Small electronics and medical-device workshops place dots and beads of warm adhesive on trays of small parts by hand. The dots vary and the work tires people. They need a benchtop three-axis dispensing robot: one person loads work at the front, teaches points with a hand pendant and presses start. It runs up to two shifts a day in a clean, dry room at 10 to 35 °C, where adhesive drips.

It runs on 230 V mains and shop air of 0.4 to 0.7 MPa. Adhesive comes in 30 cc luer-lock barrels, 25.4 mm across. Customers' fixtures screw to M4 threads on a 20 mm grid. The robot is sold with four fixtures for parts 15 mm apart, which must return to the same place when swapped.

We expect to sell 300 a year. The maker is a small automation builder with machining, sheet-metal work, welding and assembly of its own. It has regular suppliers of castings, mouldings, extrusions, printed parts, springs, gears, circuit boards, coatings and catalogue motion parts.

| Need | Target or limit |
|---|---|
| Travel, side to side / front to back / up and down | 300 / 300 / 100 mm |
| Speed, same order | 500 / 500 / 320 mm/s |
| Distance to reach full speed, loaded | 50 mm level, 30 mm upright |
| Load on the table / on the tool | 10 kg / 5 kg |
| Return to a taught point | within 0.1 mm |
| Fixture and work passing under the raised needle | 90 mm high |
| Power failure or emergency stop | the loaded tool stays up |
| Bench space, plugs and hoses included | 800 x 800 mm |
| Free height above the bench | 1,000 mm |
| Mass without fixtures, for two people to lift | 50 kg |
| Factory cost | 4,000 dollars |

## Design

**What the loads ask of each axis**

Reaching 500 mm/s within 50 mm needs 0.5² / (2 x 0.05) = 2.5 m/s². I take 3 m/s² for the level axes and 2 m/s² for the upright one, which gives 42 and 26 mm. I estimate the loaded table at 14 kg, the whole head with its tool at 11.2 kg, and the loaded tool slide at 6.7 kg. With guide, wiper and cable drag, the belts need about 52 N for the table, 50 N for the head and 72 N for the slide.

**Move the table, not the bridge**

A bridge that travels over a fixed table saves depth. But it would carry columns, beam and head, about 21.7 kg, so 65 N for acceleration alone, and it needs driving at both feet. A fixed bridge over a moving table leaves 14 kg to move. The 250 mm table sweeps 556 mm to its buffers, which the bench allows. The head runs along the beam and carries the upright slide.

The needle reaches the whole table, from 5 to 105 mm above it.

**Belts and steppers, because of the price**

A 10 mm lead screw must turn at 3,000 rpm for 500 mm/s. A stepper of 1.2 N m that loses 0.8 N mm per rpm has nothing left at 1,500 rpm, so screws bring servo motors with them. A 20-tooth pulley of 3 mm pitch moves 60 mm a turn and needs only 500 rpm. The same stepper then gives (1,200 - 400) / 9.55 = 84 N, and 99 N at 320 mm/s. All three axes use one size 23 motor and a 15 mm wide belt.

Each strand is tensioned to 65 N, above the 52 N of a loaded level axis, so neither strand goes slack there. The shaft then sees 130 N, and a bracket with a second bearing holds its outer end.

**One bed for two axes**

Travel of 300, a carriage of 146, and 11 mm at each end for buffer and gap make a bed of 468 mm. Table and beam use the same bed: a channel 100 mm wide with a 7 mm web. Two 15 mm profile rails lie on the web, 59 mm apart, with the belt between them and the motor behind. At 600 beds a year, 281 m, extrusion beats milling a channel from solid. Rail seats, ends, slots and holes are then machined. The first rail lies against a milled shoulder and the second is set parallel to it.

With the 110 N head in mid-beam, the web alone (7 x 100³ / 12 = 583,000 mm⁴) sags 0.006 mm over 468 mm. Taking all that weight at the needle, 155 mm ahead of the rail seats, gives 17 N m. Over 59 mm that is 289 N, or about 145 N a block, against a rating of 11.4 kN. The same moment also twists this open channel, by an estimated few tenths of a millimetre at the needle in mid-beam. The twist repeats from run to run, so points must be taught with the tool fitted.

**Columns and base**

The columns are hollow extrusions, 32 x 94 mm, notched at the top for the beam. Accelerating the head pushes with 11.2 x 3 = 34 N. Even as two free cantilevers, 414 mm from the upper foot screws to the beam, they give 0.03 mm.

The base has extruded sides on an 8 mm aluminium floor. That floor weighs 4.4 kg before its openings. In steel it would be near 13 kg, too large a share of the 50 kg. A cast base would need a large pattern and then machining on every face that matters. Extrusions also bring the slots, grooves and ledges with them.

**A slide that stays up**

The loaded slide weighs 66 N. Two springs take off 13 N at the top and 33 N at the bottom. A spring-applied brake shares a shaft with the lower pulley: 1.3 N m / 9.55 mm = 136 N, about twice the weight even without springs. The bearing carrier for this shaft is also the belt's tensioner, which saves a separate idler.

**Tool, table and fixtures**

Pressing the barrel alone would let warm adhesive string after each dot, so a heated needle valve closes near the tip. One air line presses the barrel and another opens the valve. The barrel's clamp is an open hook that takes 24 to 26.5 mm. Each air channel has its own box with regulator, gauge and solenoid valve. Two boxes hang on the columns and a spare stands on the bench.

The table is two milled plates, 8 and 10 mm, with 144 M4 threads in the upper one. Two 4 mm pins enter a hole and a slot in each fixture. Each fixture is two routed laminate plates on aluminium posts, 76 mm high, with 96 nests on top.

**Making and locating the pieces**

- Long pieces of constant section are 6063 extrusions, so features run lengthwise and the rest is drilled or milled.
- Carriages, end blocks and the plates of table, head and tool are milled from 6061.
- The floor, flat covers, decks and boxes are laser-cut 5052, bent where needed. None needs a tool of its own.
- The idler pins and brake shaft are turned and ground steel.

Where two dowels set a joint, the first enters a reamed hole. The second enters a slot pointing at the first, or is a diamond pin, so a small error in spacing can't jam the joint.

**Power, stop and cables**

Guides, motors, brake, belts, supplies, drivers, fans and valves are catalogue parts. The motors get 36 V from a 200 W supply. Three drivers at 1.4 A draw 4.2 A of its 5.9 A. Logic, brake and valves have 24 V of their own.

Each of the stop button's two contacts drives a force-guided relay. The relays' own contacts, in series, cut motors, brake and air valves. The nozzle heater stays live, so its plug on the board is of another series than the valve and brake plugs beside it.

Teaching with a door open brings a hand near moving parts. With its motor cut at 500 mm/s, the loaded table would coast 14 x 0.5² / (2 x 10) = 0.175 m against its 10 N of drag. So in teaching, homing included, the controller must hold every axis to 50 mm/s, which leaves about 2 mm; its program still has to be written. The pendant has a three-position enabling switch on its left edge. Its two contacts are meant for the feeds of the stop relays, beside those of the screen's door, so that with the door open the motors run only while it is held. After each release the robot homes again before the next point.

Cables rise inside the columns. Those for the head leave the beam's top through a 48 mm wide chain. Motor, brake and home sensor share one round plug there, and the nozzle thermostat's lead runs on to the valve. With these, the chain's end, the heater's plug and the tool's hoses undone, the head comes off as a unit.

**Assembly and service**

1. Join sides and floor; fit supplies, drivers and board.
2. Build and tension each axis on the bench.
3. Fit the table axis, its cover and the table.
4. Screw beam cover and beam axis to the right column, then close the left column on them from the side. Nothing is forced into a gap.
5. Hang the head, lay the chain, then fit tool and air boxes.
6. Close the base last, with every lead already plugged in.

For service, the rear panel comes off and the right deck slides out backward over the board. The upright slide's belt is the awkward one: the head must come off to change it.

**Check against the brief**

- Travel: met, 300 / 300 / 100 mm, with buffers 3 to 4 mm beyond.
- Speed, run-up and loads: met by calculation, with 52 and 50 of 84 N, and 72 of 99 N at the top, where the springs help least. The drag is an estimate.
- Return within 0.1 mm: to be tested. I expect about 0.04 mm from the belts, once the beam's twist has settled.
- Height under the needle: met, 105 mm.
- Tool stays up: met at a stop or power failure, 136 N against 66 N; missed if the belt breaks, which would let it fall. So before release the head needs a spring-applied clamp that grips a rod on the slide, shut whenever the slide stands still for loading or teaching. Its room beside the head and its price have to be worked out.
- Grid and barrel: met, with M4 threads 20 mm apart and a clamp for 24 to 26.5 mm. Fixture return: to be tested.
- Mains: met, as both supplies take 100 to 240 V.
- Air: the regulators span 0 to 0.7 MPa, but whether the needle valve opens at 0.4 MPa must be asked of its maker. The barrel's adapter is reckoned for 0.5 MPa, so its regulator needs a stop there.
- Drips: a 120 mm cover shields the 100 mm table bed, and the decks shield the electronics. Cleaning the open M4 threads is to be tested.
- Bench space: met at rest without screen and pendant; with the screen, still to be worked out. Without the pendant, the hard parts of the robot take about 708 x 644 mm, plugs included. Hoses and the spare box bring this to about 720 x 680 mm; their swing is to be tested. The pendant's cable, drawn lying in front, makes the depth about 900 mm, so the pendant needs a holder within the 800.
- Height: 694 mm at the head, about 830 mm at the conduit; its rise with the tool up is to be tested, and the screen's height is still open.
- Mass: an estimated 40 to 45 kg without the screen and the rod clamp; to be weighed with them.
- Two-shift life and temperature range: to be tested, and with them the adhesive's flow at 10 °C, as only the nozzle is heated.
- Cost: not costed; it must be added up before release, screen and rod clamp included. Belts, steppers, the shared bed and sheet covers serve it.

Trade-offs, accepted except where I name a change:

- The need for a guard is missed: the working space has none, and the user's risk assessment alone can't cover that. Before release a screen with an interlocked front door must enclose it. The door must stay locked until the axes stand still, because the loaded table, cut off at full speed, coasts for 14 x 0.5 / 10 = 0.7 s. The screen's room, mass and price, and the door's lock and its wiring to the stop relays, have to be worked out. The model still lacks the screen with its door, the slide's rod clamp, the pendant's holder and the stop on the barrel's regulator.
- There are no encoders, so lost steps show only at the next homing.
- At its rear end the table passes 18 mm behind the panel, so that space must stay clear; the screen must close it off too.
- The floor sags an estimated 0.1 mm under 10 kg, so points must be taught with the load on the table.
- The small buffers stop a runaway table hard, at an estimated 1.7 kN, or 34 N/mm² on an 8 mm buffer. Whether buffers and end-block screws take that has to be worked out; if not, larger buffers must go in.

design.py (build123d, millimetres) builds the pieces and their assembly, and ends with product, the parts list, where each made piece names the folder of its shop programs. Its other words: bodies: what moves as one, the first standing still; joins: how the copies of a body hold; joints: a tree, each at 0 in the pose drawn; stops: copies that meet at the end of a range; couples: gears, screws, belts and cables; springs: their two ends; cables: drawn only; order: each copy with the way it comes from, and how far; show: about six seconds of the product at work; beside: lies by the product; slings: cloth or cord fast to two bodies; carries: the load of its use; yearly: how many are made in a year; spec: the ratings, loads, sizes and flows of such a product; drives: what moves each axis; tools: tool points with their payload. Part 1 of 4:

FILE: design.py
"""Benchtop dispensing robot, 300 x 300 x 100: a fixed bridge over a moving table, three belt axes."""

import math
from functools import cache

from build123d import *


# The rear panel lies at y = 0; the operator stands at +y.
PX, NX, PY, NY, PZ, NZ = (1, 0, 0), (-1, 0, 0), (0, 1, 0), (0, -1, 0), (0, 0, 1), (0, 0, -1)
SIDES = (1, -1)
CUT = Mode.SUBTRACT
LOW = (Align.CENTER, Align.CENTER, Align.MIN)
HIGH = (Align.CENTER, Align.CENTER, Align.MAX)

# Screws, by thread
PITCH = {3: 0.5, 4: 0.7, 5: 0.8, 6: 1, 8: 1.25, 12: 1.5}  # M12 is the cable gland's fine thread
CLEAR = {3: 3.4, 4: 4.5, 5: 5.5, 6: 6.6, 8: 9}
COUNTERBORE = {4: (7.5, 4.2), 5: (9.2, 5.2), 6: (11, 8)}  # across, deep
CAP_HEAD = {3: (5.5, 2.5), 4: (7, 3), 5: (8.5, 4), 6: (10, 5)}  # ISO 4762: across, key
BUTTON_HEAD = {3: (5.7, 1.65, 2), 4: (7.6, 2.2, 2.5), 5: (9.5, 2.75, 3), 6: (10.5, 3.3, 4)}  # ISO 7380: across, high, key
SUNK_HEAD = {3: (6.72, 2), 4: (8.96, 2.5), 5: (11.2, 3)}  # ISO 10642: across, key
NUT = {3: (5.5, 2.4), 4: (7, 3.2)}  # ISO 4032: across flats, high
DRILL_POINT = 140  # degrees
DOWEL_D, DOWEL_L, DOWEL_PLAY = 4, 12, 0.5  # ISO 2338 m6 in H7 holes, half in each piece; the far hole is so much deeper
DOWEL_IN = DOWEL_L / 2
DOWEL_SLOT, DOWEL_SLOT_PLAY = 1, 0.02  # a second dowel's room in its slot: along, and across (4 F8)
DIAMOND_SHANK, DIAMOND_PRESS = 3, 0.01  # p6 in H7
SEAT_PRESS, SEAT_LEAD = 0.01, 0.4  # a bearing's seat: under size, lead-in
PLUG_W, PLUG_T, PLUG_L, PLUG_KEY, PLUG_GRIP = {2: 6, 3: 8, 4: 12}, 4, 9, 1.2, 0.05  # keyed plugs, by their ways
SHROUD_T, SHROUD_FLOOR, SHROUD_L = 0.8, 1.5, 7  # their sockets

# Base
BASE_HALF = 225
BASE_LOW, BASE_TOP = 15, 131
BASE_REAR, BASE_FRONT = 8, 516  # ends of the side profiles
SIDE_W, SIDE_WALL, SIDE_SKIN = 24, 3, 4
SLOT_MOUTH, SLOT_LIP, SLOT_W, SLOT_DEEP, SLOT_FLANK, SLOT_WALL = 8.2, 2.2, 16.5, 9, 3.5, 2.5  # T-slot 8 of the 30 series
TOP_SLOT = (11, 5)  # wide, deep: the upper one takes only its cover strip
SLOT_Z = (37, 115)
STRIP_W, STRIP_T = 11, 0.8
FLOOR_T, FLOOR_PLAY = 8, 0.5  # it carries the Y axis, and sags 0.1 under 10 kg
FLOOR_TOP = BASE_LOW + FLOOR_T
FLOOR_HALF = BASE_HALF - SIDE_W
LEDGE_W, LEDGE_T = 18, 8
LEDGE_X = FLOOR_HALF - LEDGE_W / 2
LEDGE_SCREW_Y = (24, 150, 262, 374, 500)
FOOT_Y, LEDGE_DOWEL_Y = (55, 470), (90, 440)
DECK_T, DECK_Z = 2, 127
DECK_GROOVE, DECK_FOOT, DECK_PLAY, RUN_OUT = 3, 107, 0.5, 9
LIP_T, LIP_REAR, LIP_FRONT = 2, 13, 507  # the lips end 1 short of the Y end caps
CAP_T = 2
CAP_SCREW_Y, CAP_SCREW_Z, FRONT_CAP_REAR = (14, 510), 100, 503
WAY_Z, WAY_D = 76, 22  # cable way from the base into each column
GROOVE_W, GROOVE_DEEP = 1.2, 0.5  # the lines along the extrusions

# Rear panel
PANEL_T, PANEL_R = 3, 5
PANEL_PORTS = ((4.2, 19.3), (4.2, 126))
FAN_X, FAN_Z, FAN_SQUARE, FAN_OPENING = 152, 54, 50, 48
FAN_SIZE, FAN_DEEP, FAN_FLANGE, GUARD_WIRE = 60, 25, 4, 1.5
INLET_X, INLET_Z, INLET_CUT, INLET_LUG = 84, 46, (27.5, 32), 20  # IEC C14 with fuse
BOOT_GRIP = 0.1  # the boot is stretched by so much

# Console; y counts from the front end of the side profiles
CONSOLE_T = 2.5
CONSOLE_EDGE = ((4, BASE_TOP + LIP_T), (49, 88), (49, 52), (34, 52), (34, BASE_LOW))
CONSOLE_PORTS = ((6, 123), (43, 85), (28, 21))
CONSOLE_BOSS = 9
SLOPE = 45
KEY_LINE = (28, 109)  # middle of the sloping face
STOP_X, STOP_HOLE = -110, 22.3
BUTTON_X, BUTTON_HOLE = (90, 130, 170), 19.2  # start, pause, home
APRON_Z = 38
ROCKER_X, ROCKER_CUT = -125, (28.5, 22)
SOCKET_X, SOCKET_HOLE = -20, 16.2  # GX16 for the pendant

# Electrics on the bottom plate
SUPPLY_AT, SUPPLY_SIZE, SUPPLY_HOLES = (-122, 215), (115, 215, 30), (50, 150)
LOGIC_AT, LOGIC_SIZE, LOGIC_HOLES = (-112, 424), (82, 99, 30), 55
DRIVER_X, DRIVER_Y, DRIVER_SIZE, DRIVER_HOLES, DRIVER_PLUG = {"y": 75, "x": 118, "z": 161}, 195, (33, 118, 75.5), 112, 10  # they stand on edge
SUPPLY_SUNK = 1  # their screws enter the supplies 3 deep
EARTHS = {"inlet": (60, 118), "supplies": (-100, 80), "rear panel": (-140, 72), "left deck": (-100, 60), "right deck": (70, 75), "console": (-70, 480),
          "y bed": (-10, 190)}
PANEL_STUD, CONSOLE_STUD, DECK_STUD = (-192, 70), -70, 241  # M4 earth studs
TAG_T, TAG_L, LOCK_T = 0.8, 16, 0.5
MAINS_Y, FLOOR_CLIPS, LEDGE_CLIPS = 100, (85, 10, -70), (210, 430)  # x of the clips on the floor, y of those on the left ledge
FLOOR_WAY, GLAND_THREAD = (-150, 350), 12
HATCH_WAY, HATCH_SIZE, HATCH_HOLES = (70, 62), (96, 68), (84, 50)  # the Y motor comes out here
BOARD_AT, BOARD_SIZE, BOARD_HOLES, BOARD_T, BOARD_LIFT = (120, 385), (116, 190), (106, 180), 1.6, 10  # beside the Y bed, open from above
BOARD_PLUGS = {
    "motor in": (-50, -78), "left fan": (-51, -60), "right fan": (-51, -49), "stop": (-51, -34), "logic in": (-50, -14),
    "spare valve": (-51, 14), "heater": (-51, 25), "left valve": (-51, 36), "right valve": (-51, 47), "brake": (-51, 58), "pendant": (-28, 88),
    "motor out": (50, -78), "x drive": (51, -44), "y drive": (51, -29), "z drive": (51, -14),
    "x home": (51, 14), "y home": (51, 27), "z home": (51, 40), "sensor": (51, 52), "keys": (51, 66),
}

# Columns
COLUMN_T, COLUMN_REAR, COLUMN_FRONT, COLUMN_TOP = 32, 18, 112, 579
COLUMN_Y = (COLUMN_REAR + COLUMN_FRONT) / 2
COLUMN_OUT = BASE_HALF + COLUMN_T
COLUMN_INNER, COLUMN_OUTER, COLUMN_ROOM = 5, 8, 54  # walls and hollow
COLUMN_BOLT_Y = (COLUMN_Y - 34, COLUMN_Y + 34)
COLUMN_DOWEL_Z, COLUMN_LINE = (60, 92), 28
COLUMN_CAP_T, COLUMN_CAP_FRONT = 1.5, 120
COLUMN_CAP_SCREWS = ((28, 40), (6, 28), (16, 115))  # x from the column's inner face, y

# One family of axes: x along the travel, y across, z = 0 at the motor's flange
AXIS_W, PORT_Y = 100, 44
WEB_T, LEG_H, LEG_W, WALL_T, WALL_TOP = 7, 13, 12, 2.5, 34
PORT_Z = (-50, -20, -5, 28)  # two rows in the motor cover, one in the bed's legs, one above its web
BED_HALF, BED_LINE = 234, 18
RIB_IN, RIB_OUT, RIB_H, RAIL_PLAY, RIB_NOTCH = 13, 37, 2, 0.3, 10  # notched where the motor's threads pass
RAIL_W, RAIL_PITCH, RAIL_SINK, RAIL_Y, RAIL_L = 15, 60, 5.3, 29.5, 460  # profile rail 15; its blocks pass 1.5 from the wheels' flanges
BLOCK_H, BLOCK_W, BLOCK_L, BLOCK_HOLES, BLOCK_X = 28, 34, 61.4, 26, 42
BLOCK_PIN_X = 35  # two dowels in each carriage lie against the first rail's blocks
PLATE_LOW, PLATE_T = WEB_T + BLOCK_H, 8
PLATE_TOP = PLATE_LOW + PLATE_T
STRIP_Z, STRIP_SHEET = PLATE_TOP + 1, 3  # cover strips
CARRIAGE_L, BUFFER_D, BUFFER_H = 146, 8, 8
TRAVEL = 300
MOTOR_X, MOTOR_SIZE, MOTOR_L, MOTOR_SQUARE, MOTOR_PILOT, MOTOR_FLANGE = -200, 56.4, 56, 47.14, 38.1, 5  # NEMA 23
MOTOR_SOCKET = (0, -30.8, -32)
SHAFT_D, SHAFT_FLAT, SHAFT_FLAT_TOP, SHAFT_TOP = 8, 3.5, 21, 33.5
PULLEY_WAY = 24
OUTER_BEARING, BRACKET_ARM = (14, 4), (29, 34)  # MR148: across, wide; z of the arm that holds it
BRACKET_W, BRACKET_POST, BRACKET_SCREW, BRACKET_SEAT, BRACKET_LIP = 22, (-31, -13), (-25, 5.5), 17, 11
TOOTH, TEETH, BELT_W, BELT_LOW, BELT_BACK, BELT_LAND, BELT_TOOTH = 3, 20, 15, 12, 0.8, 0.38, 1.15  # HTD 3M
PITCH_R = TEETH * TOOTH / (2 * math.pi)
BELT_TEETH, Z_BELT_TEETH = 287, 162
IDLER_X = MOTOR_X + (BELT_TEETH - TEETH) * TOOTH / 2
PULLEY_LOW, WHEEL_LOW, WHEEL_TOP, FLANGE_D, SET_SCREW_Z = 3, 10.5, 28.5, 22, 6.5
PIN_SEAT, PIN_PRESS, PIN_BODY, PIN_COLLAR, PIN_JOURNAL, PIN_TOP = 6, 0.025, 8, 6.6, 4.99, 31  # seat and journal are ground
PIN_LEAD, PIN_LOW, PIN_STEP = 0.5, -7.5, 9
PIN_RELIEF = (1, 0.15)  # wide, deep: the wheel's run-out at both shoulders
CLIP_D, CLIP_Z, CLIP_GROOVE = 4, 28.6, 0.75  # DIN 6799 4
TENSIONER_SIZE, TENSIONER_LOCK, GUIDE_PLAY = (43, 24, 8), (-17, 5.5), 0.1
BELT_SLACK, BELT_TAKE_UP = 6, 3  # a tensioner's way toward the motor, where the belt passes over a flange unstretched, and away from it
JAW_L, JAW_BACK, JAW_LOW, JAW_GROOVE, JAW_SCREW = 21, -7, 10, 2.2, (5.5, -3)
CLAMP_T, CLAMP_SCREW, CLAMP_HEEL = 4, (6, 29.5), 32.5
FLAG_X, FLAG_T, FLAG_LOW, FLAG_FOOT, FLAG_SCREWS = (-30, -14), 1, 13, 11, ((-26, 7), (-18, 7))
SENSOR_PAST, SENSOR_EAR = 23, 9.5  # the flag cuts the beam 7 before the travel's end, and still does with the buffer pressed in 5
SENSOR_LEAD, SENSOR_WAY = 8, 11.5  # its socket hangs through the web, and comes out to the front with its plug
END_SCREW, END_DOWEL_Z, BED_EARTH_X = (17, 4.5), 2.5, -110  # y, z in the ribs' ends
COVER_REAR, COVER_T, COVER_R, COVER_LINE = -60, 3, 5, -30

# X axis, in the beam
BEAM_Z = COLUMN_TOP - AXIS_W / 2
BEAM_Y = COLUMN_REAR - COVER_REAR
BEAM_HALF = COLUMN_OUT - COLUMN_OUTER
X_STRIP_W, X_STRIP_SCREW = 86, (241.5, 25)
X_CHEEK, X_CHEEK_TOP, HEAD_SCREW = (47, 61), 59, (44, 55)
HEAD_DOWEL_Y, X_EAR, X_NOTCH = 66, 72, (38.5, 58)  # two ears hang under the carriage, and the Z brake lies between them
BEAM_WAY_X, BEAM_WAY_Y, BEAM_WAY_D = 181, 43, 16  # the cables leave by the top
RISER_X, RISER_Y, RISER_D = 239, 46, 14  # and come in from the right column
BEAM_HATCH_X, BEAM_HATCH_WAY, BEAM_HATCH_SIZE = 182, (66, 20, 5), (80, 35)  # under the X motor's plug
HEAD_X = 139

# Y axis, in the base
Y_MID, Y_Z, TABLE_Y = 260, 98, 339
MOTOR_Y = Y_MID + MOTOR_X
Y_BLOCK_T, Y_BLOCK_W, Y_BLOCK_FOOT = 10, 130, 45
Y_WINDOW = (76, 42, 54)  # wide, high, middle above the bench
Y_COVER_W, Y_COVER_LOW, Y_COVER_TOP, Y_COVER_T = 120, 143, 157, 2.5
Y_COVER_PORT, Y_CAP_SCREW_Z = (56, 153), 137
Y_COVER_LIP = (44, 2)  # inner edge, thick: it leaves a slot of 11 over the bed's wall, too narrow for a finger
Y_CARRIAGE_W, CHEEK_Y, CHEEK_SIZE, CHEEK_BOLT = (94, 148), 68, (112, 12), 44  # what runs outside the bed stops 25 short of the end blocks
TABLE_SIZE, TABLE_TOP, TABLE_T, TABLE_BASE_T = 250, 198, 8, 10
TABLE_LOW = TABLE_TOP - TABLE_T - TABLE_BASE_T
GRID_PITCH, GRID_COUNT, TABLE_SCREW = 20, 12, 117
TABLE_DOWEL, TABLE_DOWEL_DEEP, FIXTURE_PIN = (118, 60), 5.5, (80, -80)
TABLE_WINDOW = (104, 196)
TABLE_MARKS, TABLE_MARK_D = [(-40, 30 + 9.5 * k) for k in range(4)], 6.5

# Z axis, in the head; its x points down
HEAD_TOP, HEAD_PLATE_T, HEAD_LOW, HEAD_COVER_LOW = 694, 8, 398, 602
Z_MID, Z_TRAVEL, SLIDE_Z = 530, 100, 551
HEAD_Y = BEAM_Y + X_CHEEK_TOP + LEG_H
HEAD_REAR = HEAD_Y + COVER_REAR
Z_START, Z_END = Z_MID - HEAD_TOP + HEAD_PLATE_T, Z_MID - HEAD_LOW - HEAD_PLATE_T
Z_DRIVE_Y, Z_MOTOR_X, Z_RAIL_Y, Z_RAIL_L, Z_BLOCK_X = 9, -120, -20, 240, 31
Z_IDLER_X = Z_MOTOR_X + (Z_BELT_TEETH - TEETH) * TOOTH / 2
Z_LINE, Z_STRIP_W, Z_STRIP_SCREW = 21, 72, 20
Z_CARRIAGE, Z_CHEEK, Z_CHEEK_TOP, TOOL_BOLT = (-94, 62), (38, 49), 50, (35, 43.5)
Z_SHOULDER = (34, 4.5)  # y, radius: beyond it the bottom plate is cut back to the walls, so the carriage closes on no finger
CARRIER_X, CARRIER_W, CARRIER_T, CARRIER_PILOT, CARRIER_LIP = (-30, 26), 56, 19, 2, 15
CARRIER_LOCK, CARRIER_PAD, CARRIER_JACK_Z = (-23, 23.5), (-12, 18, 8), -7  # pad: x and y of its inner corner, thick
BRAKE_BEARING, BRAKE_COLLAR = (19, 6), 11  # 698: across, wide
BRAKE_D, BRAKE_T, BRAKE_BORE, BRAKE_PCD, BRAKE_SOCKET = 56, 14.5, 16, 48, (3, -30.6, -7)
BRAKE_CLIP, BRAKE_SHAFT_Z = (7, 14, 0.9), (-36, 28)  # DIN 6799 7: groove, outside, thick
BRAKE_CLIP_Z = -CARRIER_T - BRAKE_T - 1
POST_Y, POST_TOP_X, POST_LOW_X, POST_D, POST_L, POST_GROOVE = 31, -134, 58, 6, 25, 1.1
SPRING_Z, SPRING_D, SPRING_WIRE, SPRING_COILS, SPRING_FREE = (15, 27), 11, 1, 103, 122
SPRING_L = Z_MID - SLIDE_Z + POST_LOW_X - POST_TOP_X - POST_D
HEAD_WAY = (30, 648)  # the head's socket: x from its middle, z

# Tool; z counts from the middle of the Z carriage
TOOL_Y = HEAD_Y + Z_CHEEK_TOP
TOOL_PLATE = (98, 8, -200, 50)  # wide, thick, from, to
VALVE_Z, VALVE_SQUARE, VALVE_PORT, VALVE_SOCKET = -170, 30, 5.5, (11.5, 16)
NEEDLE_OUT, NEEDLE_TIP = 32, -277  # out from the plate's face; z of the tip
SYRINGE_D, SYRINGE_LOW, SYRINGE_L = 25.4, -138, 112  # 30 cc, luer lock
EAR_R, EAR_W, EAR_T = 22, 26, 2  # the syringe's flange
TOOL_CLAMP, TOOL_CLAMP_SCREW, SPIGOT_D = (42, 54, 12), 15, 25
SYRINGE_SEAT, SYRINGE_HOOK = 27, -9  # takes barrels of 24 to 26.5; x of the hook's end
TOOL_CLAMPS = ((0, -70), (10, 24))  # x, z: the syringe's and the conduit's

# Cable chain and junction box
CHAIN_Y, CHAIN_W, CHAIN_H, CHAIN_PITCH, CHAIN_START = 51, 48, 24, 32, 150
CHAIN_BEND = (170, 125, 80, 34)  # slopes of the links in the bend
CHAIN_RUNS = (7, 8)  # links below and above
CHAIN_FLOOR, CHAIN_SCREWS = 2, [(x, BEAM_Y + PORT_Z[1]) for x in (126, 144)]  # in the beam cover's rib
CHAIN_TOP = COLUMN_TOP + CHAIN_H + CHAIN_PITCH * sum(math.sin(math.radians(a)) for a in CHAIN_BEND)
HOOD_T, HOOD_X, HOOD_REAR, HOOD_FLANGE = 2, (-40, 42), 25, 19  # x from the head's middle
HOOD_LOW = COLUMN_TOP + CHAIN_H + 4  # it passes over the chain's lower run
HOOD_TAB = (24, 636)  # x of its end, z of its top
HOOD_BOLTS = ((8, CHAIN_Y - 11), (19, CHAIN_Y), (8, CHAIN_Y + 11))
HOOD_SCREWS = [(x, z) for x in (-33, 13) for z in (623, 668)] + [(30, 623)]
HOOD_HOLES, HOOD_HOLE_D = [(39, 667), (70, 667), (39, 619), (70, 619), (39, 643)], 14

# Air boxes: x outward from the column, y from their rear face, z from their underside
BOX_SIZE, BOX_T, BOX_Y, BOX_Z = (78, 118, 198), 1.5, 2, 268
BOX_MID = 38
BOX_LEAD_Z, BOX_HOLE_Z, BOX_HOLE_D, BOX_SCREW_Z = 149, (51, 101), 16, (8, 83)
BOX_BACK_T, BOX_BOLT_Z, BOX_FRONT_SCREW_Z, BOX_WAY_Z, BOX_WAY_D = 8, (22, 176), (30, 168), 99, 14
BOX_LOW_SCREW, BOX_PLAY, BOX_FEET, BOX_FOOT = 20, 0.6, [(x, y) for x in (6, 69) for y in (8, 110)], (10, 3)
BOX_INLET_Z, BOX_KNOB_Z, BOX_GAUGE_Z, VALVE_POST = 45, 90, 150, 20
AIR_D, AIR_GRIP, AIR_PORT_Y, AIR_PORT_Z, AIR_SOCKET = 6, 16, (18, 36), (77, 67), (0, 30.5, 24)  # tube, push-in depth; the valve's outlet and inlet
REGULATOR_OUT = -38
ELBOW_AT, ELBOW_LEAN, ELBOW_THREAD, ELBOW_OUT, ELBOW_UP = (98, 125), 30, 25, 19, 47
CONDUIT_D = 32
TIE_AT, TIE_WAY, TIE_SPAN, TIE_W = (170, 0, 647), (7, 6.5, 3), 8, 9  # the band round both air lines
BENCH_BOX = ((-349, 253, BOX_FOOT[1]), -5)

# Trays and fixtures
TRAY_SIZE, TRAY_SLOTS, TRAY_SLOT = (260, 245, 26), (18, 10), (5, 16, 15)
TRAY_STACK = [(-489, -44, 1), (-490, -41, 0), (-492, -37, 1), (-491, -33, -1), (-495, -31, 1), (-497, -28, 0), (-501, -24, -1), (-502, -21, 1),
              (-504, -17, 0), (-508, -15, -2), (-509, -10, 0), (-511, -7, -1), (-512, -3, -3), (-515, -1, -1), (-516, 2, -3), (-519, 5, -2)]
FIXTURE_SIZE, FIXTURE_T, FIXTURE_PITCH, FIXTURE_COUNT, FIXTURE_HOLE = 175, 10, 15, 10, 8.5
FIXTURE_POST_D, FIXTURE_POST_L, FIXTURE_THREAD, FIXTURE_EDGE = 12, 56, 12, 0.5
FIXTURE_PLAY, FIXTURE_SLOT, FIXTURE_HOLD = 0.03, 1, 1.5 * GRID_PITCH  # on the table's pins, across and along; x and y of the holes over its M4 grid
FIXTURE_CORNER = FIXTURE_PITCH * (FIXTURE_COUNT - 1) / 2
FIXTURE_STACK = [(-220, -98, 2), (-221, -100, -1), (-221, -100, 1), (-226, -108, -2)]
PENDANT = ((-32, 762, 0), 215)
WALL_PLUG = (-290, 150, 18)


# Features

def facing(point, way):
    """A place at point whose z points along way, and whose y points up where it can."""
    across = Vector(PZ).cross(Vector(way))
    return Plane(tuple(point), x_dir=across if across.length > 0.1 else PX, z_dir=tuple(way)).location


def block(x, y, z, mode=Mode.ADD):
    """A box between two values on each axis."""
    with Locations((sum(x) / 2, sum(y) / 2, sum(z) / 2)):
        Box(abs(x[1] - x[0]), abs(y[1] - y[0]), abs(z[1] - z[0]), mode=mode)


def rect(x, y, radius=0, mode=Mode.ADD):
    """A rectangle between two values on each axis of the sketch."""
    with Locations((sum(x) / 2, sum(y) / 2)):
        if radius:
            RectangleRounded(abs(x[1] - x[0]), abs(y[1] - y[0]), radius, mode=mode)
        else:
            Rectangle(abs(x[1] - x[0]), abs(y[1] - y[0]), mode=mode)


def boss(points, way, d, length, mode=Mode.ADD):
    with Locations(*[facing(p, way) for p in points]):
        Cylinder(d / 2, length, align=LOW, mode=mode)


def drill(points, way, d, depth):
    boss(points, way, d, depth, CUT)


def counterbore(points, way, thread, depth):
    drill(points, way, CLEAR[thread], depth)
    drill(points, way, *COUNTERBORE[thread])


def drill_point(points, way, d):
    with Locations(*[facing(p, way) for p in points]):
        Cone(d / 2, 0, d / 2 / math.tan(math.radians(DRILL_POINT / 2)), align=LOW, mode=CUT)


def tap(points, way, thread, depth):
    """A blind thread, with the tap drill's run-out and point behind it."""
    core = thread - PITCH[thread]
    drilled = depth + math.ceil(2 * PITCH[thread])
    drill(points, way, thread, depth)
    drill(points, way, core, drilled)
    drill_point([Vector(p) + Vector(way) * drilled for p in points], way, core)


def ream(points, way, d, depth):
    """A blind seat for a dowel, with the drill's run-out and point behind it."""
    drill(points, way, d, depth)
    drill(points, way, d - 0.2, depth + 0.6)
    drill_point([Vector(p) + Vector(way) * (depth + 0.6) for p in points], way, d - 0.2)


def hole_and_slot(points, way, depth, through=False):
    """The seats of two dowels: the first is reamed and locates; the second is a slot that points at it, and only clocks."""
    first, second = (Vector(p) for p in points)
    (drill if through else ream)([first], way, DOWEL_D, depth)
    with BuildSketch(Plane(second, x_dir=first - second, z_dir=way)) as slot:
        SlotCenterToCenter(DOWEL_SLOT, DOWEL_D + DOWEL_SLOT_PLAY)
    extrude(slot.sketch, amount=depth, dir=way, mode=CUT)


def bearing_seat(point, way, d, depth):
    drill([point], way, d - SEAT_PRESS, depth)
    with Locations(facing(point, way)):
        Cone(d / 2 + SEAT_LEAD, d / 2 - SEAT_LEAD, 2 * SEAT_LEAD, align=LOW, mode=CUT)


def socket(place, ways):
    """The shroud of a keyed socket; place lies on its floor, with z toward its mouth."""
    plug = make_plug(ways, grip=0)
    with Locations(place * Pos(0, 0, -SHROUD_FLOOR)):
        Box(PLUG_W[ways] + 2 * SHROUD_T, PLUG_T + 2 * SHROUD_T, SHROUD_L, align=LOW)
    add(place * plug, mode=CUT)


def slots(points, z, wide, deep, slack=-1):
    """Slots along x that let a tensioner slide; they are cut from z upward. slack: the side on which they are longer."""
    with BuildSketch(Plane.XY.offset(z)) as outline:
        with Locations(*[(x + slack * (BELT_SLACK - BELT_TAKE_UP) / 2, y) for x, y in points]):
            SlotCenterToCenter(BELT_SLACK + BELT_TAKE_UP, wide)
    extrude(outline.sketch, amount=deep, mode=CUT)


def pair(x, y, about=0):
    """Two points, y to each side of about."""
    return [(x, about + s * y) for s in SIDES]


def square(x, y, dx, dy=None):
    """Four points about x, y."""
    return [(x + i * dx / 2, y + j * (dy or dx) / 2) for i in SIDES for j in SIDES]


def at_z(points, z):
    return [(x, y, z) for x, y in points]


def corners(sketch, *points):
    return [v for v in sketch.vertices() if any(math.hypot(v.X - x, v.Y - y) < 0.01 for x, y in points)]


def side_lines(z, half):
    """The fine groove along both sides of an extrusion."""
    for s in SIDES:
        rect((s * (half - GROOVE_DEEP), s * half), (z - GROOVE_W / 2, z + GROOVE_W / 2), mode=CUT)


def bend(corner, u, v, along, t, r):
    """A right-angled bend of sheet t thick and r inside. corner: where the outer faces would meet; u, v: the ways of its two legs."""
    centre = Vector(corner) + (Vector(u) + Vector(v)) * (r + t)
    section = Plane(centre, x_dir=-Vector(u), z_dir=Vector(u).cross(Vector(v)))
    with BuildSketch(section) as arc:
        Circle(r + t)
        Circle(r, mode=CUT)
        Rectangle(r + t, r + t, align=Align.MIN, mode=Mode.INTERSECT)
    extrude(arc.sketch, amount=Vector(along).length, dir=Vector(along).normalized())


def rail_holes(length):
    count = int((length - 12) // RAIL_PITCH) + 1
    return [(k - (count - 1) / 2) * RAIL_PITCH for k in range(count)]


# Base

def side_section(side):
    """x = 0 is the outer face."""
    half, inner = SLOT_W / 2, SIDE_WALL - SIDE_W
    low, high = SLOT_Z[0] + half + SLOT_WALL, SLOT_Z[1] - half - SLOT_WALL
    chamber = ((half, -SLOT_LIP), (half, SLOT_FLANK - SLOT_DEEP), (half - SLOT_FLANK, -SLOT_DEEP))
    sides, top = [Location((0, z), -90) for z in SLOT_Z], Location((-SIDE_W / 2, BASE_TOP))
    with BuildSketch() as section:
        rect((-SIDE_W, 0), (BASE_LOW, BASE_TOP))
        fillet(corners(section, (0, BASE_LOW), (0, BASE_TOP)), 2)
        rect((-SIDE_W - LEDGE_W, -SIDE_W), (FLOOR_TOP, FLOOR_TOP + LEDGE_T))
        rect((inner, -SIDE_SKIN), (low, high), 2, CUT)
        for span in ((BASE_LOW + SIDE_SKIN, low - SIDE_WALL), (high + SIDE_WALL, BASE_TOP - TOP_SLOT[1] - SIDE_WALL)):
            rect((inner, -SLOT_DEEP - SIDE_WALL), span, 2, CUT)
        with Locations(*sides, top):
            rect((-SLOT_MOUTH / 2, SLOT_MOUTH / 2), (-SLOT_LIP, 0), mode=CUT)
        with Locations(*sides):
            Polygon(*[(-u, v) for u, v in chamber], *chamber[::-1], align=None, mode=CUT)
        with Locations(top):
            rect((-TOP_SLOT[0] / 2, TOP_SLOT[0] / 2), (-TOP_SLOT[1], -SLOT_LIP), mode=CUT)
        rect((-SIDE_W, DECK_GROOVE - SIDE_W), (DECK_Z, DECK_Z + DECK_T + DECK_PLAY), mode=CUT)
        if side < 0:
            mirror(about=Plane.YZ, mode=Mode.REPLACE)
    return section.sketch


COLUMN_DOWELS = [(0, y, z) for y, z in zip(COLUMN_BOLT_Y, COLUMN_DOWEL_Z)]


def ledge_dowels(side):
    return [(side * (LEDGE_X - BASE_HALF), y, FLOOR_TOP) for y in LEDGE_DOWEL_Y]


def side_profile(side):
    ledge = side * (LEDGE_X - BASE_HALF)
    with BuildPart() as profile:
        extrude(Plane.XZ.offset(-BASE_REAR) * side_section(side), amount=BASE_FRONT - BASE_REAR, dir=PY)
        drill([(ledge, y, FLOOR_TOP) for y in LEDGE_SCREW_Y], PZ, 5, LEDGE_T)
        drill([(ledge, y, FLOOR_TOP) for y in FOOT_Y], PZ, 8, LEDGE_T)
        drill([(0, COLUMN_Y, WAY_Z)], (-side, 0, 0), WAY_D, SIDE_W)
        drill([(0, y, CAP_SCREW_Z) for y in CAP_SCREW_Y], (-side, 0, 0), 4, SIDE_SKIN)
        hole_and_slot(ledge_dowels(side), PZ, LEDGE_T, through=True)
        hole_and_slot(COLUMN_DOWELS, (-side, 0, 0), SIDE_SKIN, through=True)
    return profile.part


def make_right_side_profile():
    return side_profile(1)


def make_left_side_profile():
    return side_profile(-1)


LEDGE_SCREWS = [(s * LEDGE_X, y) for s in SIDES for y in LEDGE_SCREW_Y]
FEET = [(s * LEDGE_X, y) for s in SIDES for y in FOOT_Y]
Y_BLOCK_BOLTS = square(0, Y_MID, 2 * Y_BLOCK_FOOT, 2 * BED_HALF + Y_BLOCK_T)
SUPPLY_SCREWS = square(*SUPPLY_AT, *SUPPLY_HOLES)
LOGIC_SCREWS = [(LOGIC_AT[0], LOGIC_AT[1] + s * LOGIC_HOLES / 2) for s in SIDES]
DRIVER_SCREWS = [p for x in DRIVER_X.values() for p in pair(x, DRIVER_HOLES / 2, DRIVER_Y)]
BOARD_SCREWS = [(s * BOARD_HOLES[0] / 2, k * BOARD_HOLES[1] / 2) for s in SIDES for k in (-1, 0, 1)]
BOARD_POSTS = [(BOARD_AT[0] + x, BOARD_AT[1] + y) for x, y in BOARD_SCREWS]
LEDGE_DOWELS = [(s * LEDGE_X, y) for s in SIDES for y in LEDGE_DOWEL_Y]
Y_BLOCK_DOWELS = pair(0, BED_HALF + Y_BLOCK_T / 2, Y_MID)
HATCH_SCREWS = square(0, MOTOR_Y, *HATCH_HOLES)


def make_bottom_plate():
    with BuildPart() as plate:
        with BuildSketch():
            rect((FLOOR_PLAY - FLOOR_HALF, FLOOR_HALF - FLOOR_PLAY), (BASE_REAR + FLOOR_PLAY, BASE_FRONT - FLOOR_PLAY), 2)
            with Locations((0, MOTOR_Y)):
                RectangleRounded(*HATCH_WAY, 4, mode=CUT)
            with Locations((0, 420)):  # air comes in here, and the fans blow it out at the rear
                with GridLocations(17, 0, 6, 1):
                    SlotOverall(60, 8.5, rotation=90, mode=CUT)
        extrude(amount=FLOOR_T)
        for points, d in ((LEDGE_SCREWS + Y_BLOCK_BOLTS, CLEAR[5]), (FEET, CLEAR[8]), (LEDGE_DOWELS + Y_BLOCK_DOWELS[1:], DOWEL_D), (Y_BLOCK_DOWELS[:1], DIAMOND_SHANK),
                          ([*DRIVER_SCREWS, *HATCH_SCREWS, *EARTHS.values()], 4), (BOARD_POSTS, 3), ([FLOOR_WAY], GLAND_THREAD)):
            drill(at_z(points, 0), PZ, d, FLOOR_T)
        for points, d in ((SUPPLY_SCREWS, 4), (LOGIC_SCREWS, 3)):
            with Locations(*[facing(p, NZ) for p in at_z(points, 0)]):
                CounterSinkHole(CLEAR[d] / 2, SUNK_HEAD[d][0] / 2 + SUPPLY_SUNK, FLOOR_T, 90)
    return plate.part


def make_motor_hatch():
    with BuildPart() as hatch:
        with BuildSketch():
            RectangleRounded(*HATCH_SIZE, 6)
        extrude(amount=CAP_T)
        drill(at_z(square(0, 0, *HATCH_HOLES), 0), PZ, CLEAR[4], CAP_T)
    return hatch.part


DECK_X, DECK_Y, DECK_STUD_Z = AXIS_W / 2 + DECK_PLAY, (BASE_REAR + BASE_FRONT) / 2, DECK_FOOT + RUN_OUT / 2


def make_deck():
    """x = 0 is the outside of the flange beside the Y bed; the flat edge lies in the side profile's groove."""
    half, wide, r = DECK_Y - BASE_REAR - DECK_PLAY, FLOOR_HALF + DECK_GROOVE - DECK_X - DECK_PLAY, DECK_T
    top = DECK_Z + DECK_T
    with BuildPart() as deck:
        block((DECK_T + r, wide), (-half, half), (DECK_Z, top))
        block((0, DECK_T), (-half, half), (DECK_FOOT, DECK_Z - r))
        bend((0, -half, top), PX, NZ, (0, 2 * half, 0), DECK_T, r)
        drill([(0, s * DECK_STUD, DECK_STUD_Z) for s in SIDES], PX, CLEAR[4], DECK_T)  # the rear one takes the earth stud
    return deck.part


def rear_panel_section():
    top = BASE_TOP + LIP_T
    with BuildSketch() as section:
        rect((0, PANEL_T), (BASE_LOW, top))
        rect((0, LIP_REAR), (BASE_TOP, top))
        rect((0, BASE_REAR), (PANEL_PORTS[1][1] - 4, top))
        rect((0, BASE_REAR), (BASE_LOW, PANEL_PORTS[0][1] + 4))
        fillet(corners(section, (0, top)), PANEL_R)
        fillet(corners(section, (0, BASE_LOW), (BASE_REAR, PANEL_PORTS[0][1] + 4), (BASE_REAR, PANEL_PORTS[1][1] - 4)), 2)
    return section.sketch


FAN_SCREWS = [p for s in SIDES for p in square(s * FAN_X, FAN_Z, FAN_SQUARE)]
INLET_SCREWS = [(INLET_X + s * INLET_LUG, INLET_Z) for s in SIDES]


def make_rear_panel():
    with BuildPart() as panel:
        extrude(Plane.YZ * rear_panel_section(), amount=BASE_HALF, both=True)
        drill([(s * FAN_X, 0, FAN_Z) for s in SIDES], PY, FAN_OPENING, PANEL_T)
        drill([(x, 0, z) for x, z in (*FAN_SCREWS, PANEL_STUD)], PY, CLEAR[4], PANEL_T)
        drill([(x, 0, z) for x, z in INLET_SCREWS], PY, 3, PANEL_T)
        with BuildSketch(Plane.XZ):
            with Locations((INLET_X, INLET_Z)):
                RectangleRounded(*INLET_CUT, 2)
        extrude(amount=-PANEL_T, mode=CUT)
        for s in SIDES:
            tap([(s * BASE_HALF, y, z) for y, z in PANEL_PORTS], (-s, 0, 0), 3, 8)
    return panel.part


def console_section():
    (y0, top), (y1, z1), (_, z2), (y3, _), (_, low) = CONSOLE_EDGE
    t, lip = CONSOLE_T, LIP_FRONT - BASE_FRONT
    mitre = t * math.tan(math.radians(SLOPE / 2))
    with BuildSketch() as section:
        Polygon((lip, BASE_TOP), (y0 - 1.5, BASE_TOP), (y1 - t, z1 - mitre), (y1 - t, z2 + t), (y3 - t, z2 + t), (y3 - t, low + t), (0, low + t),
                (0, low), *CONSOLE_EDGE[::-1], (lip, top), align=None)
        fillet(corners(section, *CONSOLE_EDGE[:3], CONSOLE_EDGE[4]), 2)
        rect((0, CONSOLE_PORTS[0][0] - 2), (CONSOLE_PORTS[0][1], BASE_TOP))  # the decks end against this rib
        with Locations(*CONSOLE_PORTS):
            Circle(CONSOLE_BOSS / 2)
    return section.sketch


SLOPE_WAY = (0, math.sin(math.radians(SLOPE)), math.cos(math.radians(SLOPE)))


def make_console():
    apron, inward = CONSOLE_EDGE[4][0], -Vector(SLOPE_WAY)
    with BuildPart() as console:
        extrude(Plane.YZ * console_section(), amount=BASE_HALF, both=True)
        drill([(STOP_X, *KEY_LINE)], inward, STOP_HOLE, 2 * CONSOLE_T)
        drill([(x, *KEY_LINE) for x in BUTTON_X], inward, BUTTON_HOLE, 2 * CONSOLE_T)
        drill([(SOCKET_X, apron, APRON_Z)], NY, SOCKET_HOLE, CONSOLE_T)
        drill([(CONSOLE_STUD, apron, APRON_Z)], NY, CLEAR[4], CONSOLE_T)
        with BuildSketch(Plane.XZ.offset(-apron)):
            with Locations((ROCKER_X, APRON_Z)):
                RectangleRounded(*ROCKER_CUT, 2)
        extrude(amount=CONSOLE_T, mode=CUT)
        for s in SIDES:
            tap([(s * BASE_HALF, y, z) for y, z in CONSOLE_PORTS], (-s, 0, 0), 4, 10)
    return console.part


def make_rear_cap():
    with BuildPart() as cap:
        with BuildSketch() as outline:
            rect((0, COLUMN_REAR - 0.4), (BASE_LOW, BASE_TOP + LIP_T))
            fillet(corners(outline, (0, BASE_TOP + LIP_T)), PANEL_R)
            fillet(corners(outline, (0, BASE_LOW)), 2)
        extrude(amount=CAP_T)
        drill(at_z(PANEL_PORTS, 0), PZ, CLEAR[3], CAP_T)
        drill([(CAP_SCREW_Y[0], z, 0) for z in (SLOT_Z[0], CAP_SCREW_Z)], PZ, CLEAR[4], CAP_T)
    return cap.part


def make_front_cap():
    rear, hole = FRONT_CAP_REAR - BASE_FRONT, CAP_SCREW_Y[1] - BASE_FRONT
    with BuildPart() as cap:
        with BuildSketch() as outline:
            Polygon((rear, BASE_LOW), *CONSOLE_EDGE[::-1], (rear, BASE_TOP + LIP_T), align=None)
            fillet(outline.vertices(), 2)
        extrude(amount=CAP_T)
        drill(at_z([*CONSOLE_PORTS, (hole, SLOT_Z[0]), (hole, CAP_SCREW_Z)], 0), PZ, CLEAR[4], CAP_T)
    return cap.part


# Columns

def column_section(side):
    """x = 0 lies on the side profile."""
    with BuildSketch() as section:
        rect((0, side * COLUMN_T), (COLUMN_REAR, COLUMN_FRONT))
        fillet(corners(section, (side * COLUMN_T, COLUMN_REAR), (side * COLUMN_T, COLUMN_FRONT)), 3)
        rect((side * COLUMN_INNER, side * (COLUMN_T - COLUMN_OUTER)), (COLUMN_Y - COLUMN_ROOM / 2, COLUMN_Y + COLUMN_ROOM / 2), 3, CUT)
        with Locations(*[(side * x, y) for x, y in square(COLUMN_T / 2, COLUMN_Y, COLUMN_T, 2 * COLUMN_LINE)]):
            Rectangle(2 * GROOVE_DEEP, GROOVE_W, mode=CUT)
    return section.sketch


BEAM_SCREWS = [(BEAM_Y + z, BEAM_Z + s * PORT_Y) for z in PORT_Z for s in SIDES]


def column(side):
    out, inward = side * COLUMN_T, (-side, 0, 0)
    with BuildPart() as post:
        extrude(Plane.XY.offset(BASE_LOW) * column_section(side), amount=COLUMN_TOP - BASE_LOW, dir=PZ)
        block((0, side * (COLUMN_T - COLUMN_OUTER)), (COLUMN_REAR, COLUMN_FRONT), (COLUMN_TOP - AXIS_W, COLUMN_TOP), CUT)  # the beam lies in this notch
        counterbore([(out, y, z) for y in COLUMN_BOLT_Y for z in SLOT_Z], inward, 6, COLUMN_T)
        counterbore([(out, y, z) for y, z in BEAM_SCREWS], inward, 4, COLUMN_OUTER)
        drill([(out, COLUMN_Y, BOX_Z + z) for z in BOX_BOLT_Z], inward, 5, COLUMN_OUTER)
        drill([(out, COLUMN_Y, BOX_Z + BOX_WAY_Z)], inward, BOX_WAY_D, COLUMN_OUTER)
        drill([(0, COLUMN_Y, WAY_Z)], (side, 0, 0), WAY_D, COLUMN_INNER)
        ream(COLUMN_DOWELS, (side, 0, 0), DOWEL_D, DOWEL_L - SIDE_SKIN)
        if side < 0:  # a key reaches the X belt's jack screw
            drill([(out, BEAM_Y - TENSIONER_SIZE[2] / 2, BEAM_Z)], inward, CLEAR[4], COLUMN_OUTER)
        tap([(side * COLUMN_CAP_SCREWS[0][0], COLUMN_CAP_SCREWS[0][1], COLUMN_TOP)], NZ, 3, 8)
    return post.part


def make_right_column():
    return column(1)


def make_left_column():
    return column(-1)


def make_column_cap():
    with BuildPart() as cap:
        with BuildSketch():
            rect((0, COLUMN_T), (COLUMN_REAR + 2, COLUMN_CAP_FRONT), 3)
        extrude(amount=COLUMN_CAP_T)
        drill(at_z(COLUMN_CAP_SCREWS, 0), PZ, CLEAR[3], COLUMN_CAP_T)
    return cap.part


# Pieces that the axes share

def bed_section(seats=True):
    half = AXIS_W / 2
    with BuildSketch() as section:
        rect((-half, half), (0, WEB_T))
        for s in SIDES:
            rect((s * (half - LEG_W), s * half), (-LEG_H, 0))
            rect((s * (half - WALL_T), s * half), (0, WALL_TOP))
            rect((s * RIB_IN, s * RIB_OUT), (0, WEB_T + RIB_H))
        if seats:  # the first rail lies against its shoulder, the second is set parallel to it
            rect((RAIL_W / 2 - RAIL_Y, -RIB_OUT), (WEB_T, WEB_T + RIB_H), mode=CUT)
            rect((RAIL_Y - RAIL_W / 2 - RAIL_PLAY, RIB_OUT), (WEB_T, WEB_T + RIB_H), mode=CUT)
        fillet(corners(section, *square(0, (WALL_TOP - LEG_H) / 2, AXIS_W, WALL_TOP + LEG_H)), 1)
        side_lines(BED_LINE, half)
    return section.sketch


def bracket_screws(motor, y):
    return pair(motor + BRACKET_SCREW[0], BRACKET_SCREW[1], y)


def drive_seats(motor, sensor, y):
    """Holes in a web for motor, bearing bracket and home sensor."""
    drill([(motor, y, 0)], PZ, MOTOR_PILOT + 0.1, 2)
    drill([(motor, y, 0)], PZ, PULLEY_WAY, WEB_T)
    drill(at_z(square(motor, y, MOTOR_SQUARE) + bracket_screws(motor, y), 0), PZ, 4, WEB_T)
    drill(at_z(pair(sensor, SENSOR_EAR, y), 0), PZ, 3, WEB_T)
    drill([(sensor + SENSOR_LEAD, y, 0)], PZ, SENSOR_WAY, WEB_T)


LOCK_SCREWS = pair(IDLER_X + TENSIONER_LOCK[0], TENSIONER_LOCK[1])
RIB_NOTCHES = at_z(square(MOTOR_X, 0, MOTOR_SQUARE), WEB_T)


def end_dowels(x):
    return at_z(pair(x, PORT_Y), END_DOWEL_Z)


def make_axis_bed():
    with BuildPart() as bed:
        extrude(Plane.YZ * bed_section(), amount=BED_HALF, both=True)
        drill([(x, s * RAIL_Y, 0) for x in rail_holes(RAIL_L) for s in SIDES] + [(BED_EARTH_X, 0, 0)], PZ, 4, WEB_T)
        drive_seats(MOTOR_X, -TRAVEL / 2 - SENSOR_PAST, 0)
        drill(RIB_NOTCHES, PZ, RIB_NOTCH, RIB_H)
        slots([(IDLER_X, 0)], 0, PIN_BODY + GUIDE_PLAY, WEB_T)
        slots(LOCK_SCREWS, 0, CLEAR[4], WEB_T)
        for s in SIDES:
            tap([(s * BED_HALF, j * PORT_Y, PORT_Z[2]) for j in SIDES], (-s, 0, 0), 4, 14)
            tap([(s * BED_HALF, j * END_SCREW[0], END_SCREW[1]) for j in SIDES], (-s, 0, 0), 4, 12)
            ream(end_dowels(s * BED_HALF), (-s, 0, 0), DOWEL_D, DOWEL_IN)
    return bed.part


def cover_section():
    """The U that hides a motor."""
    half = AXIS_W / 2
    with BuildSketch() as section:
        rect((-half, half), (COVER_REAR, -LEG_H))
        fillet(corners(section, (half, COVER_REAR), (-half, COVER_REAR)), COVER_R)
        rect((COVER_T - half, half - COVER_T), (COVER_REAR + COVER_T, -LEG_H), mode=CUT)
        for s in SIDES:
            for z in PORT_Z[:2]:
                rect((s * (PORT_Y - 4), s * (half - 1)), (z - 4, z + 4), 2)
        side_lines(COVER_LINE, half)
    return section.sketch


def make_bearing_bracket():
    """Carries the end of the motor's shaft, so that two bearings share the belt's 130 N. It centres itself on the shaft, and is then screwed tight."""
    (low, top), (across, wide), half = BRACKET_ARM, OUTER_BEARING, BRACKET_W / 2
    with BuildPart() as bracket:
        with BuildSketch(Plane.XY.offset(WEB_T)) as outline:
            rect((BRACKET_POST[0], 0), (-half, half))
            fillet(corners(outline, *pair(BRACKET_POST[0], half)), 1.5)
            Circle(half)
        extrude(amount=top - WEB_T)
        block((BRACKET_POST[1], half), (-half, half), (WEB_T, low), CUT)
        bearing_seat((0, 0, low), PZ, across, wide)
        drill([(0, 0, low)], PZ, BRACKET_LIP, top - low)
        drill(at_z(bracket_screws(0, 0), top), NZ, CLEAR[4], top - WEB_T)
        drill(at_z(bracket_screws(0, 0), top), NZ, COUNTERBORE[4][0], top - BRACKET_SEAT)
    return bracket.part


def make_tensioner():
    """z = 0 lies on the back of the web, the pin at the origin; the jack screw draws it toward +x, and two screws from the front lock it."""
    long, wide, thick = TENSIONER_SIZE
    with BuildPart() as slider:
        with BuildSketch():
            RectangleRounded(long, wide, 2)
        extrude(amount=-thick)
        drill([(0, 0, 0)], NZ, PIN_SEAT, thick)
        drill(at_z(pair(*TENSIONER_LOCK), 0), NZ, 4, thick)
        tap([(long / 2, 0, -thick / 2)], NX, 4, 12)
    return slider.part


def make_idler_pin():
    seat, body, collar, journal, clip = (d / 2 for d in (PIN_SEAT + PIN_PRESS, PIN_BODY, PIN_COLLAR, PIN_JOURNAL, CLIP_D))
    low, lead, (wide, deep) = PIN_LOW, PIN_LEAD, PIN_RELIEF
    with BuildPart() as pin:
        with BuildSketch(Plane.XZ):
            Polygon((0, low), (seat - lead, low), (seat, low + lead), (seat, -wide), (seat - deep, -wide), (seat - deep, 0),
                    (body, 0), (body, PIN_STEP), (collar, PIN_STEP), (collar, WHEEL_LOW),
                    (journal - deep, WHEEL_LOW), (journal - deep, WHEEL_LOW + wide), (journal, WHEEL_LOW + wide),
                    (journal, CLIP_Z), (clip, CLIP_Z), (clip, CLIP_Z + CLIP_GROOVE), (journal, CLIP_Z + CLIP_GROOVE),
                    (journal, PIN_TOP - lead), (journal - lead, PIN_TOP), (0, PIN_TOP), align=None)
        revolve(axis=Axis.Z)
    return pin.part


JAW_FACE, CLAMP_FACE = PITCH_R - BELT_LAND, PITCH_R + BELT_BACK
JAW_ROOT = JAW_FACE - BELT_TOOTH - 0.1
JAW_GROOVES = [k * TOOTH for k in range(-3, 4)]

def make_belt_jaw():
    """Hangs under the carriage, inside the belt's loop; seven HTD 3M teeth lie in its grooves."""
    with BuildPart() as jaw:
        block((-JAW_L / 2, JAW_L / 2), (JAW_BACK, JAW_FACE), (JAW_LOW, PLATE_LOW))
        for x in JAW_GROOVES:
            block((x - JAW_GROOVE / 2, x + JAW_GROOVE / 2), (JAW_ROOT, JAW_FACE), (JAW_LOW, PLATE_LOW), CUT)
        block((-JAW_L / 2, JAW_L / 2), (JAW_ROOT, JAW_FACE), (BELT_LOW + BELT_W, PLATE_LOW), CUT)
        tap([(s * JAW_SCREW[0], JAW_SCREW[1], PLATE_LOW) for s in SIDES], NZ, 4, 10)
        tap([(s * CLAMP_SCREW[0], JAW_ROOT, CLAMP_SCREW[1]) for s in SIDES], NY, 3, 6.5)
    return jaw.part


def make_clamp_plate():
    """Its heel rests on the jaw, so the two screws lever it onto the belt's back."""
    with BuildPart() as plate:
        block((-JAW_L / 2, JAW_L / 2), (CLAMP_FACE, CLAMP_FACE + CLAMP_T), (JAW_LOW, PLATE_LOW - 0.5))
        block((-JAW_L / 2, JAW_L / 2), (JAW_ROOT, CLAMP_FACE), (CLAMP_HEEL, PLATE_LOW - 0.5))
        with Locations(*[facing((s * CLAMP_SCREW[0], CLAMP_FACE + CLAMP_T, CLAMP_SCREW[1]), PY) for s in SIDES]):
            CounterSinkHole(CLEAR[3] / 2, SUNK_HEAD[3][0] / 2, CLAMP_T, 90)
    return plate.part


def make_home_flag():
    t, edge = FLAG_T, -FLAG_T / 2
    with BuildPart() as flag:
        block(FLAG_X, (edge + 2 * t, FLAG_FOOT), (PLATE_LOW - t, PLATE_LOW))
        block(FLAG_X, (edge, edge + t), (FLAG_LOW, PLATE_LOW - 2 * t))
        bend((FLAG_X[0], edge, PLATE_LOW), PY, NZ, (FLAG_X[1] - FLAG_X[0], 0, 0), t, t)
        drill(at_z(FLAG_SCREWS, PLATE_LOW), NZ, CLEAR[3], t)
    return flag.part


def block_screws(blocks):
    return [p for x, y in blocks for p in square(x, y, BLOCK_HOLES)]


def jaw_screws(y):
    return [(s * JAW_SCREW[0], y + JAW_SCREW[1]) for s in SIDES]


def block_pins(blocks):
    y = min(y for _, y in blocks) + BLOCK_W / 2 + DOWEL_D / 2
    return [(s * BLOCK_PIN_X, y, PLATE_LOW) for s in SIDES]


def carriage_seats(blocks, drive_y, ends):
    """Holes in a carriage for guide blocks and their dowels, belt jaw, flag and buffers."""
    drill(block_pins(blocks), PZ, DOWEL_D, PLATE_T)
    counterbore(at_z(block_screws(blocks) + jaw_screws(drive_y), PLATE_TOP), NZ, 4, PLATE_T)
    drill([(x, drive_y + y, PLATE_TOP) for x, y in FLAG_SCREWS], NZ, 3, PLATE_T)
    for x, way in zip(ends, (PX, NX)):
        tap([(x, 0, PLATE_LOW + PLATE_T / 2)], way, 3, 8)


BLOCKS = square(0, 0, 2 * BLOCK_X, 2 * RAIL_Y)
Z_BLOCKS = [(s * Z_BLOCK_X, Z_RAIL_Y) for s in SIDES]
CARRIAGE_ENDS = (-CARRIAGE_L / 2, CARRIAGE_L / 2)


def end_block_holes(face, thick):
    """Holes of an end block for the two screws into the bed's web, for its dowels and for the jack screw."""
    hole_and_slot(end_dowels(0), PX, DOWEL_IN + DOWEL_PLAY)
    counterbore([(face, s * END_SCREW[0], END_SCREW[1]) for s in SIDES] + [(face, 0, -TENSIONER_SIZE[2] / 2)], NX, 4, thick)


# X axis

BEAM_HATCH_Y = BEAM_Y + (PORT_Z[0] + PORT_Z[1]) / 2
BEAM_HATCH_SCREWS = [(BEAM_HATCH_X + s * BEAM_HATCH_WAY[0] / 2, BEAM_Y + PORT_Z[0]) for s in SIDES]


def make_beam_cover():
    top = -AXIS_W / 2
    with BuildPart() as cover:
        extrude(Plane.YZ * cover_section(), amount=BEAM_HALF, both=True)
        drill([(BEAM_WAY_X, top, BEAM_WAY_Y - BEAM_Y)], PY, BEAM_WAY_D, COVER_T)
        drill([(RISER_X, -top, RISER_Y - BEAM_Y)], NY, RISER_D, COVER_T)
        with BuildSketch(Plane.XZ.offset(top)):
            with Locations((BEAM_HATCH_X, BEAM_HATCH_Y - BEAM_Y)):
                RectangleRounded(*BEAM_HATCH_WAY)
        extrude(amount=COVER_T, mode=CUT)
        drill([(x, -top, y - BEAM_Y) for x, y in BEAM_HATCH_SCREWS], NY, 3, AXIS_W / 2 - PORT_Y + 4)
        drill([(x, top, y - BEAM_Y) for x, y in CHAIN_SCREWS], PY, 4, AXIS_W / 2 - PORT_Y + 4)
        for s in SIDES:
            tap([(s * BEAM_HALF, j * PORT_Y, z) for j in SIDES for z in PORT_Z[:2]], (-s, 0, 0), 4, 10)
            drill([(s * (BASE_HALF + COLUMN_CAP_SCREWS[1][0]), top, COLUMN_CAP_SCREWS[1][1] - BEAM_Y)], PY, 3, AXIS_W / 2 - PORT_Y + 4)
    return cover.part


def make_beam_hatch():
    (long, wide), rear = BEAM_HATCH_SIZE, COLUMN_REAR + COVER_R
    with BuildPart() as hatch:
        with BuildSketch():
            rect((BEAM_HATCH_X - long / 2, BEAM_HATCH_X + long / 2), (rear, rear + wide), 3)
        extrude(amount=CAP_T)
        drill(at_z(BEAM_HATCH_SCREWS, 0), PZ, CLEAR[3], CAP_T)
    return hatch.part


def make_beam_end_block():
    """x = 0 lies on the bed's end. It rests in the column's notch, and its nose bears on the column's front: these two faces locate the X axis."""
    thick, half = BEAM_HALF - BED_HALF, AXIS_W / 2
    with BuildPart() as end:
        block((0, thick), (-half, half), (-LEG_H, STRIP_Z))
        block((thick, thick + COLUMN_OUTER), (-half, half), (COLUMN_FRONT - BEAM_Y, STRIP_Z))
        end_block_holes(thick, thick)
        drill([(thick, s * PORT_Y, PORT_Z[2]) for s in SIDES], NX, CLEAR[4], thick)
        drill([(thick, s * PORT_Y, PORT_Z[3]) for s in SIDES], NX, 4, thick)
        tap([(X_STRIP_SCREW[0] - BED_HALF, s * X_STRIP_SCREW[1], STRIP_Z) for s in SIDES], NZ, 3, 8)
        for s in SIDES:
            tap([(BASE_HALF + COLUMN_CAP_SCREWS[2][0] - BED_HALF, s * half, COLUMN_CAP_SCREWS[2][1] - BEAM_Y)], (0, -s, 0), 3, 8)
    return end.part


def make_x_cover():
    with BuildPart() as strip:
        with BuildSketch():
            RectangleRounded(2 * COLUMN_OUT, X_STRIP_W, 2)
        extrude(amount=STRIP_SHEET)
        drill(at_z(square(0, 0, 2 * X_STRIP_SCREW[0], 2 * X_STRIP_SCREW[1]), 0), PZ, CLEAR[3], STRIP_SHEET)
    return strip.part


HEAD_SCREWS = square(0, 0, 2 * HEAD_SCREW[0], 2 * HEAD_SCREW[1])
HEAD_DOWELS = [(s * HEAD_SCREW[0], -HEAD_DOWEL_Y, X_CHEEK_TOP) for s in SIDES]


def make_x_carriage():
    """Passes under the cover strip; its two cheeks carry the head. y is up."""
    half, (notch, notch_top) = AXIS_W / 2 + 1, X_NOTCH
    with BuildPart() as carriage:
        with BuildSketch(Plane.XY.offset(PLATE_LOW)) as outline:
            RectangleRounded(CARRIAGE_L, 2 * X_CHEEK[0] + 2, 2)
            rect((-half, half), (-X_EAR, X_CHEEK[1]), 2)
            fillet(corners(outline, *square(0, 0, 2 * half, 2 * X_CHEEK[0] + 2)), 7)
            rect((-notch, notch), (-2 * X_EAR, -notch_top), 6.5, CUT)
        extrude(amount=X_CHEEK_TOP - PLATE_LOW)
        block(CARRIAGE_ENDS, (-X_CHEEK[0] - 1, X_CHEEK[0] + 1), (PLATE_TOP, X_CHEEK_TOP), CUT)
        for s in SIDES:
            block((s * half, s * CARRIAGE_L), (-X_CHEEK[1], X_CHEEK[1]), (PLATE_TOP, X_CHEEK_TOP), CUT)
        carriage_seats(BLOCKS, 0, CARRIAGE_ENDS)
        counterbore(at_z(HEAD_SCREWS, PLATE_LOW), PZ, 5, X_CHEEK_TOP - PLATE_LOW)
        ream(HEAD_DOWELS, NZ, DOWEL_D, DOWEL_IN)
    return carriage.part


# Y axis

Y_BLOCK_PIN = (Y_BLOCK_T / 2, 0, FLOOR_TOP - Y_Z)


def make_y_end_block():
    """x = 0 lies on the bed's end; it stands on the bottom plate, and the decks rest on its shoulders."""
    low, shoulder, top = FLOOR_TOP - Y_Z, DECK_FOOT - Y_Z, Y_COVER_LOW - Y_Z - 1
    with BuildPart() as end:
        with BuildSketch(Plane.YZ):
            rect((-Y_BLOCK_W / 2, Y_BLOCK_W / 2), (low, shoulder))
            rect((-AXIS_W / 2, AXIS_W / 2), (low, top))
            with Locations(*[(s * (AXIS_W / 2 - 3), shoulder + RUN_OUT / 2) for s in SIDES]):  # room for the cutter, and for the heads of the decks' earth studs
                SlotCenterToCenter(6, RUN_OUT, mode=CUT)
            with Locations((0, Y_WINDOW[2] - Y_Z)):
                RectangleRounded(*Y_WINDOW[:2], 8, mode=CUT)
        extrude(amount=Y_BLOCK_T)
        end_block_holes(Y_BLOCK_T, Y_BLOCK_T)
        counterbore([(Y_BLOCK_T, s * PORT_Y, PORT_Z[2]) for s in SIDES], NX, 4, Y_BLOCK_T)
        drill([(Y_BLOCK_T, s * PORT_Y, Y_CAP_SCREW_Z - Y_Z) for s in SIDES], NX, 4, Y_BLOCK_T)
        tap([(Y_BLOCK_T / 2, s * Y_BLOCK_FOOT, low) for s in SIDES], PZ, 5, 10)
        ream([Y_BLOCK_PIN], PZ, DOWEL_D, DOWEL_IN + DOWEL_PLAY)
    return end.part
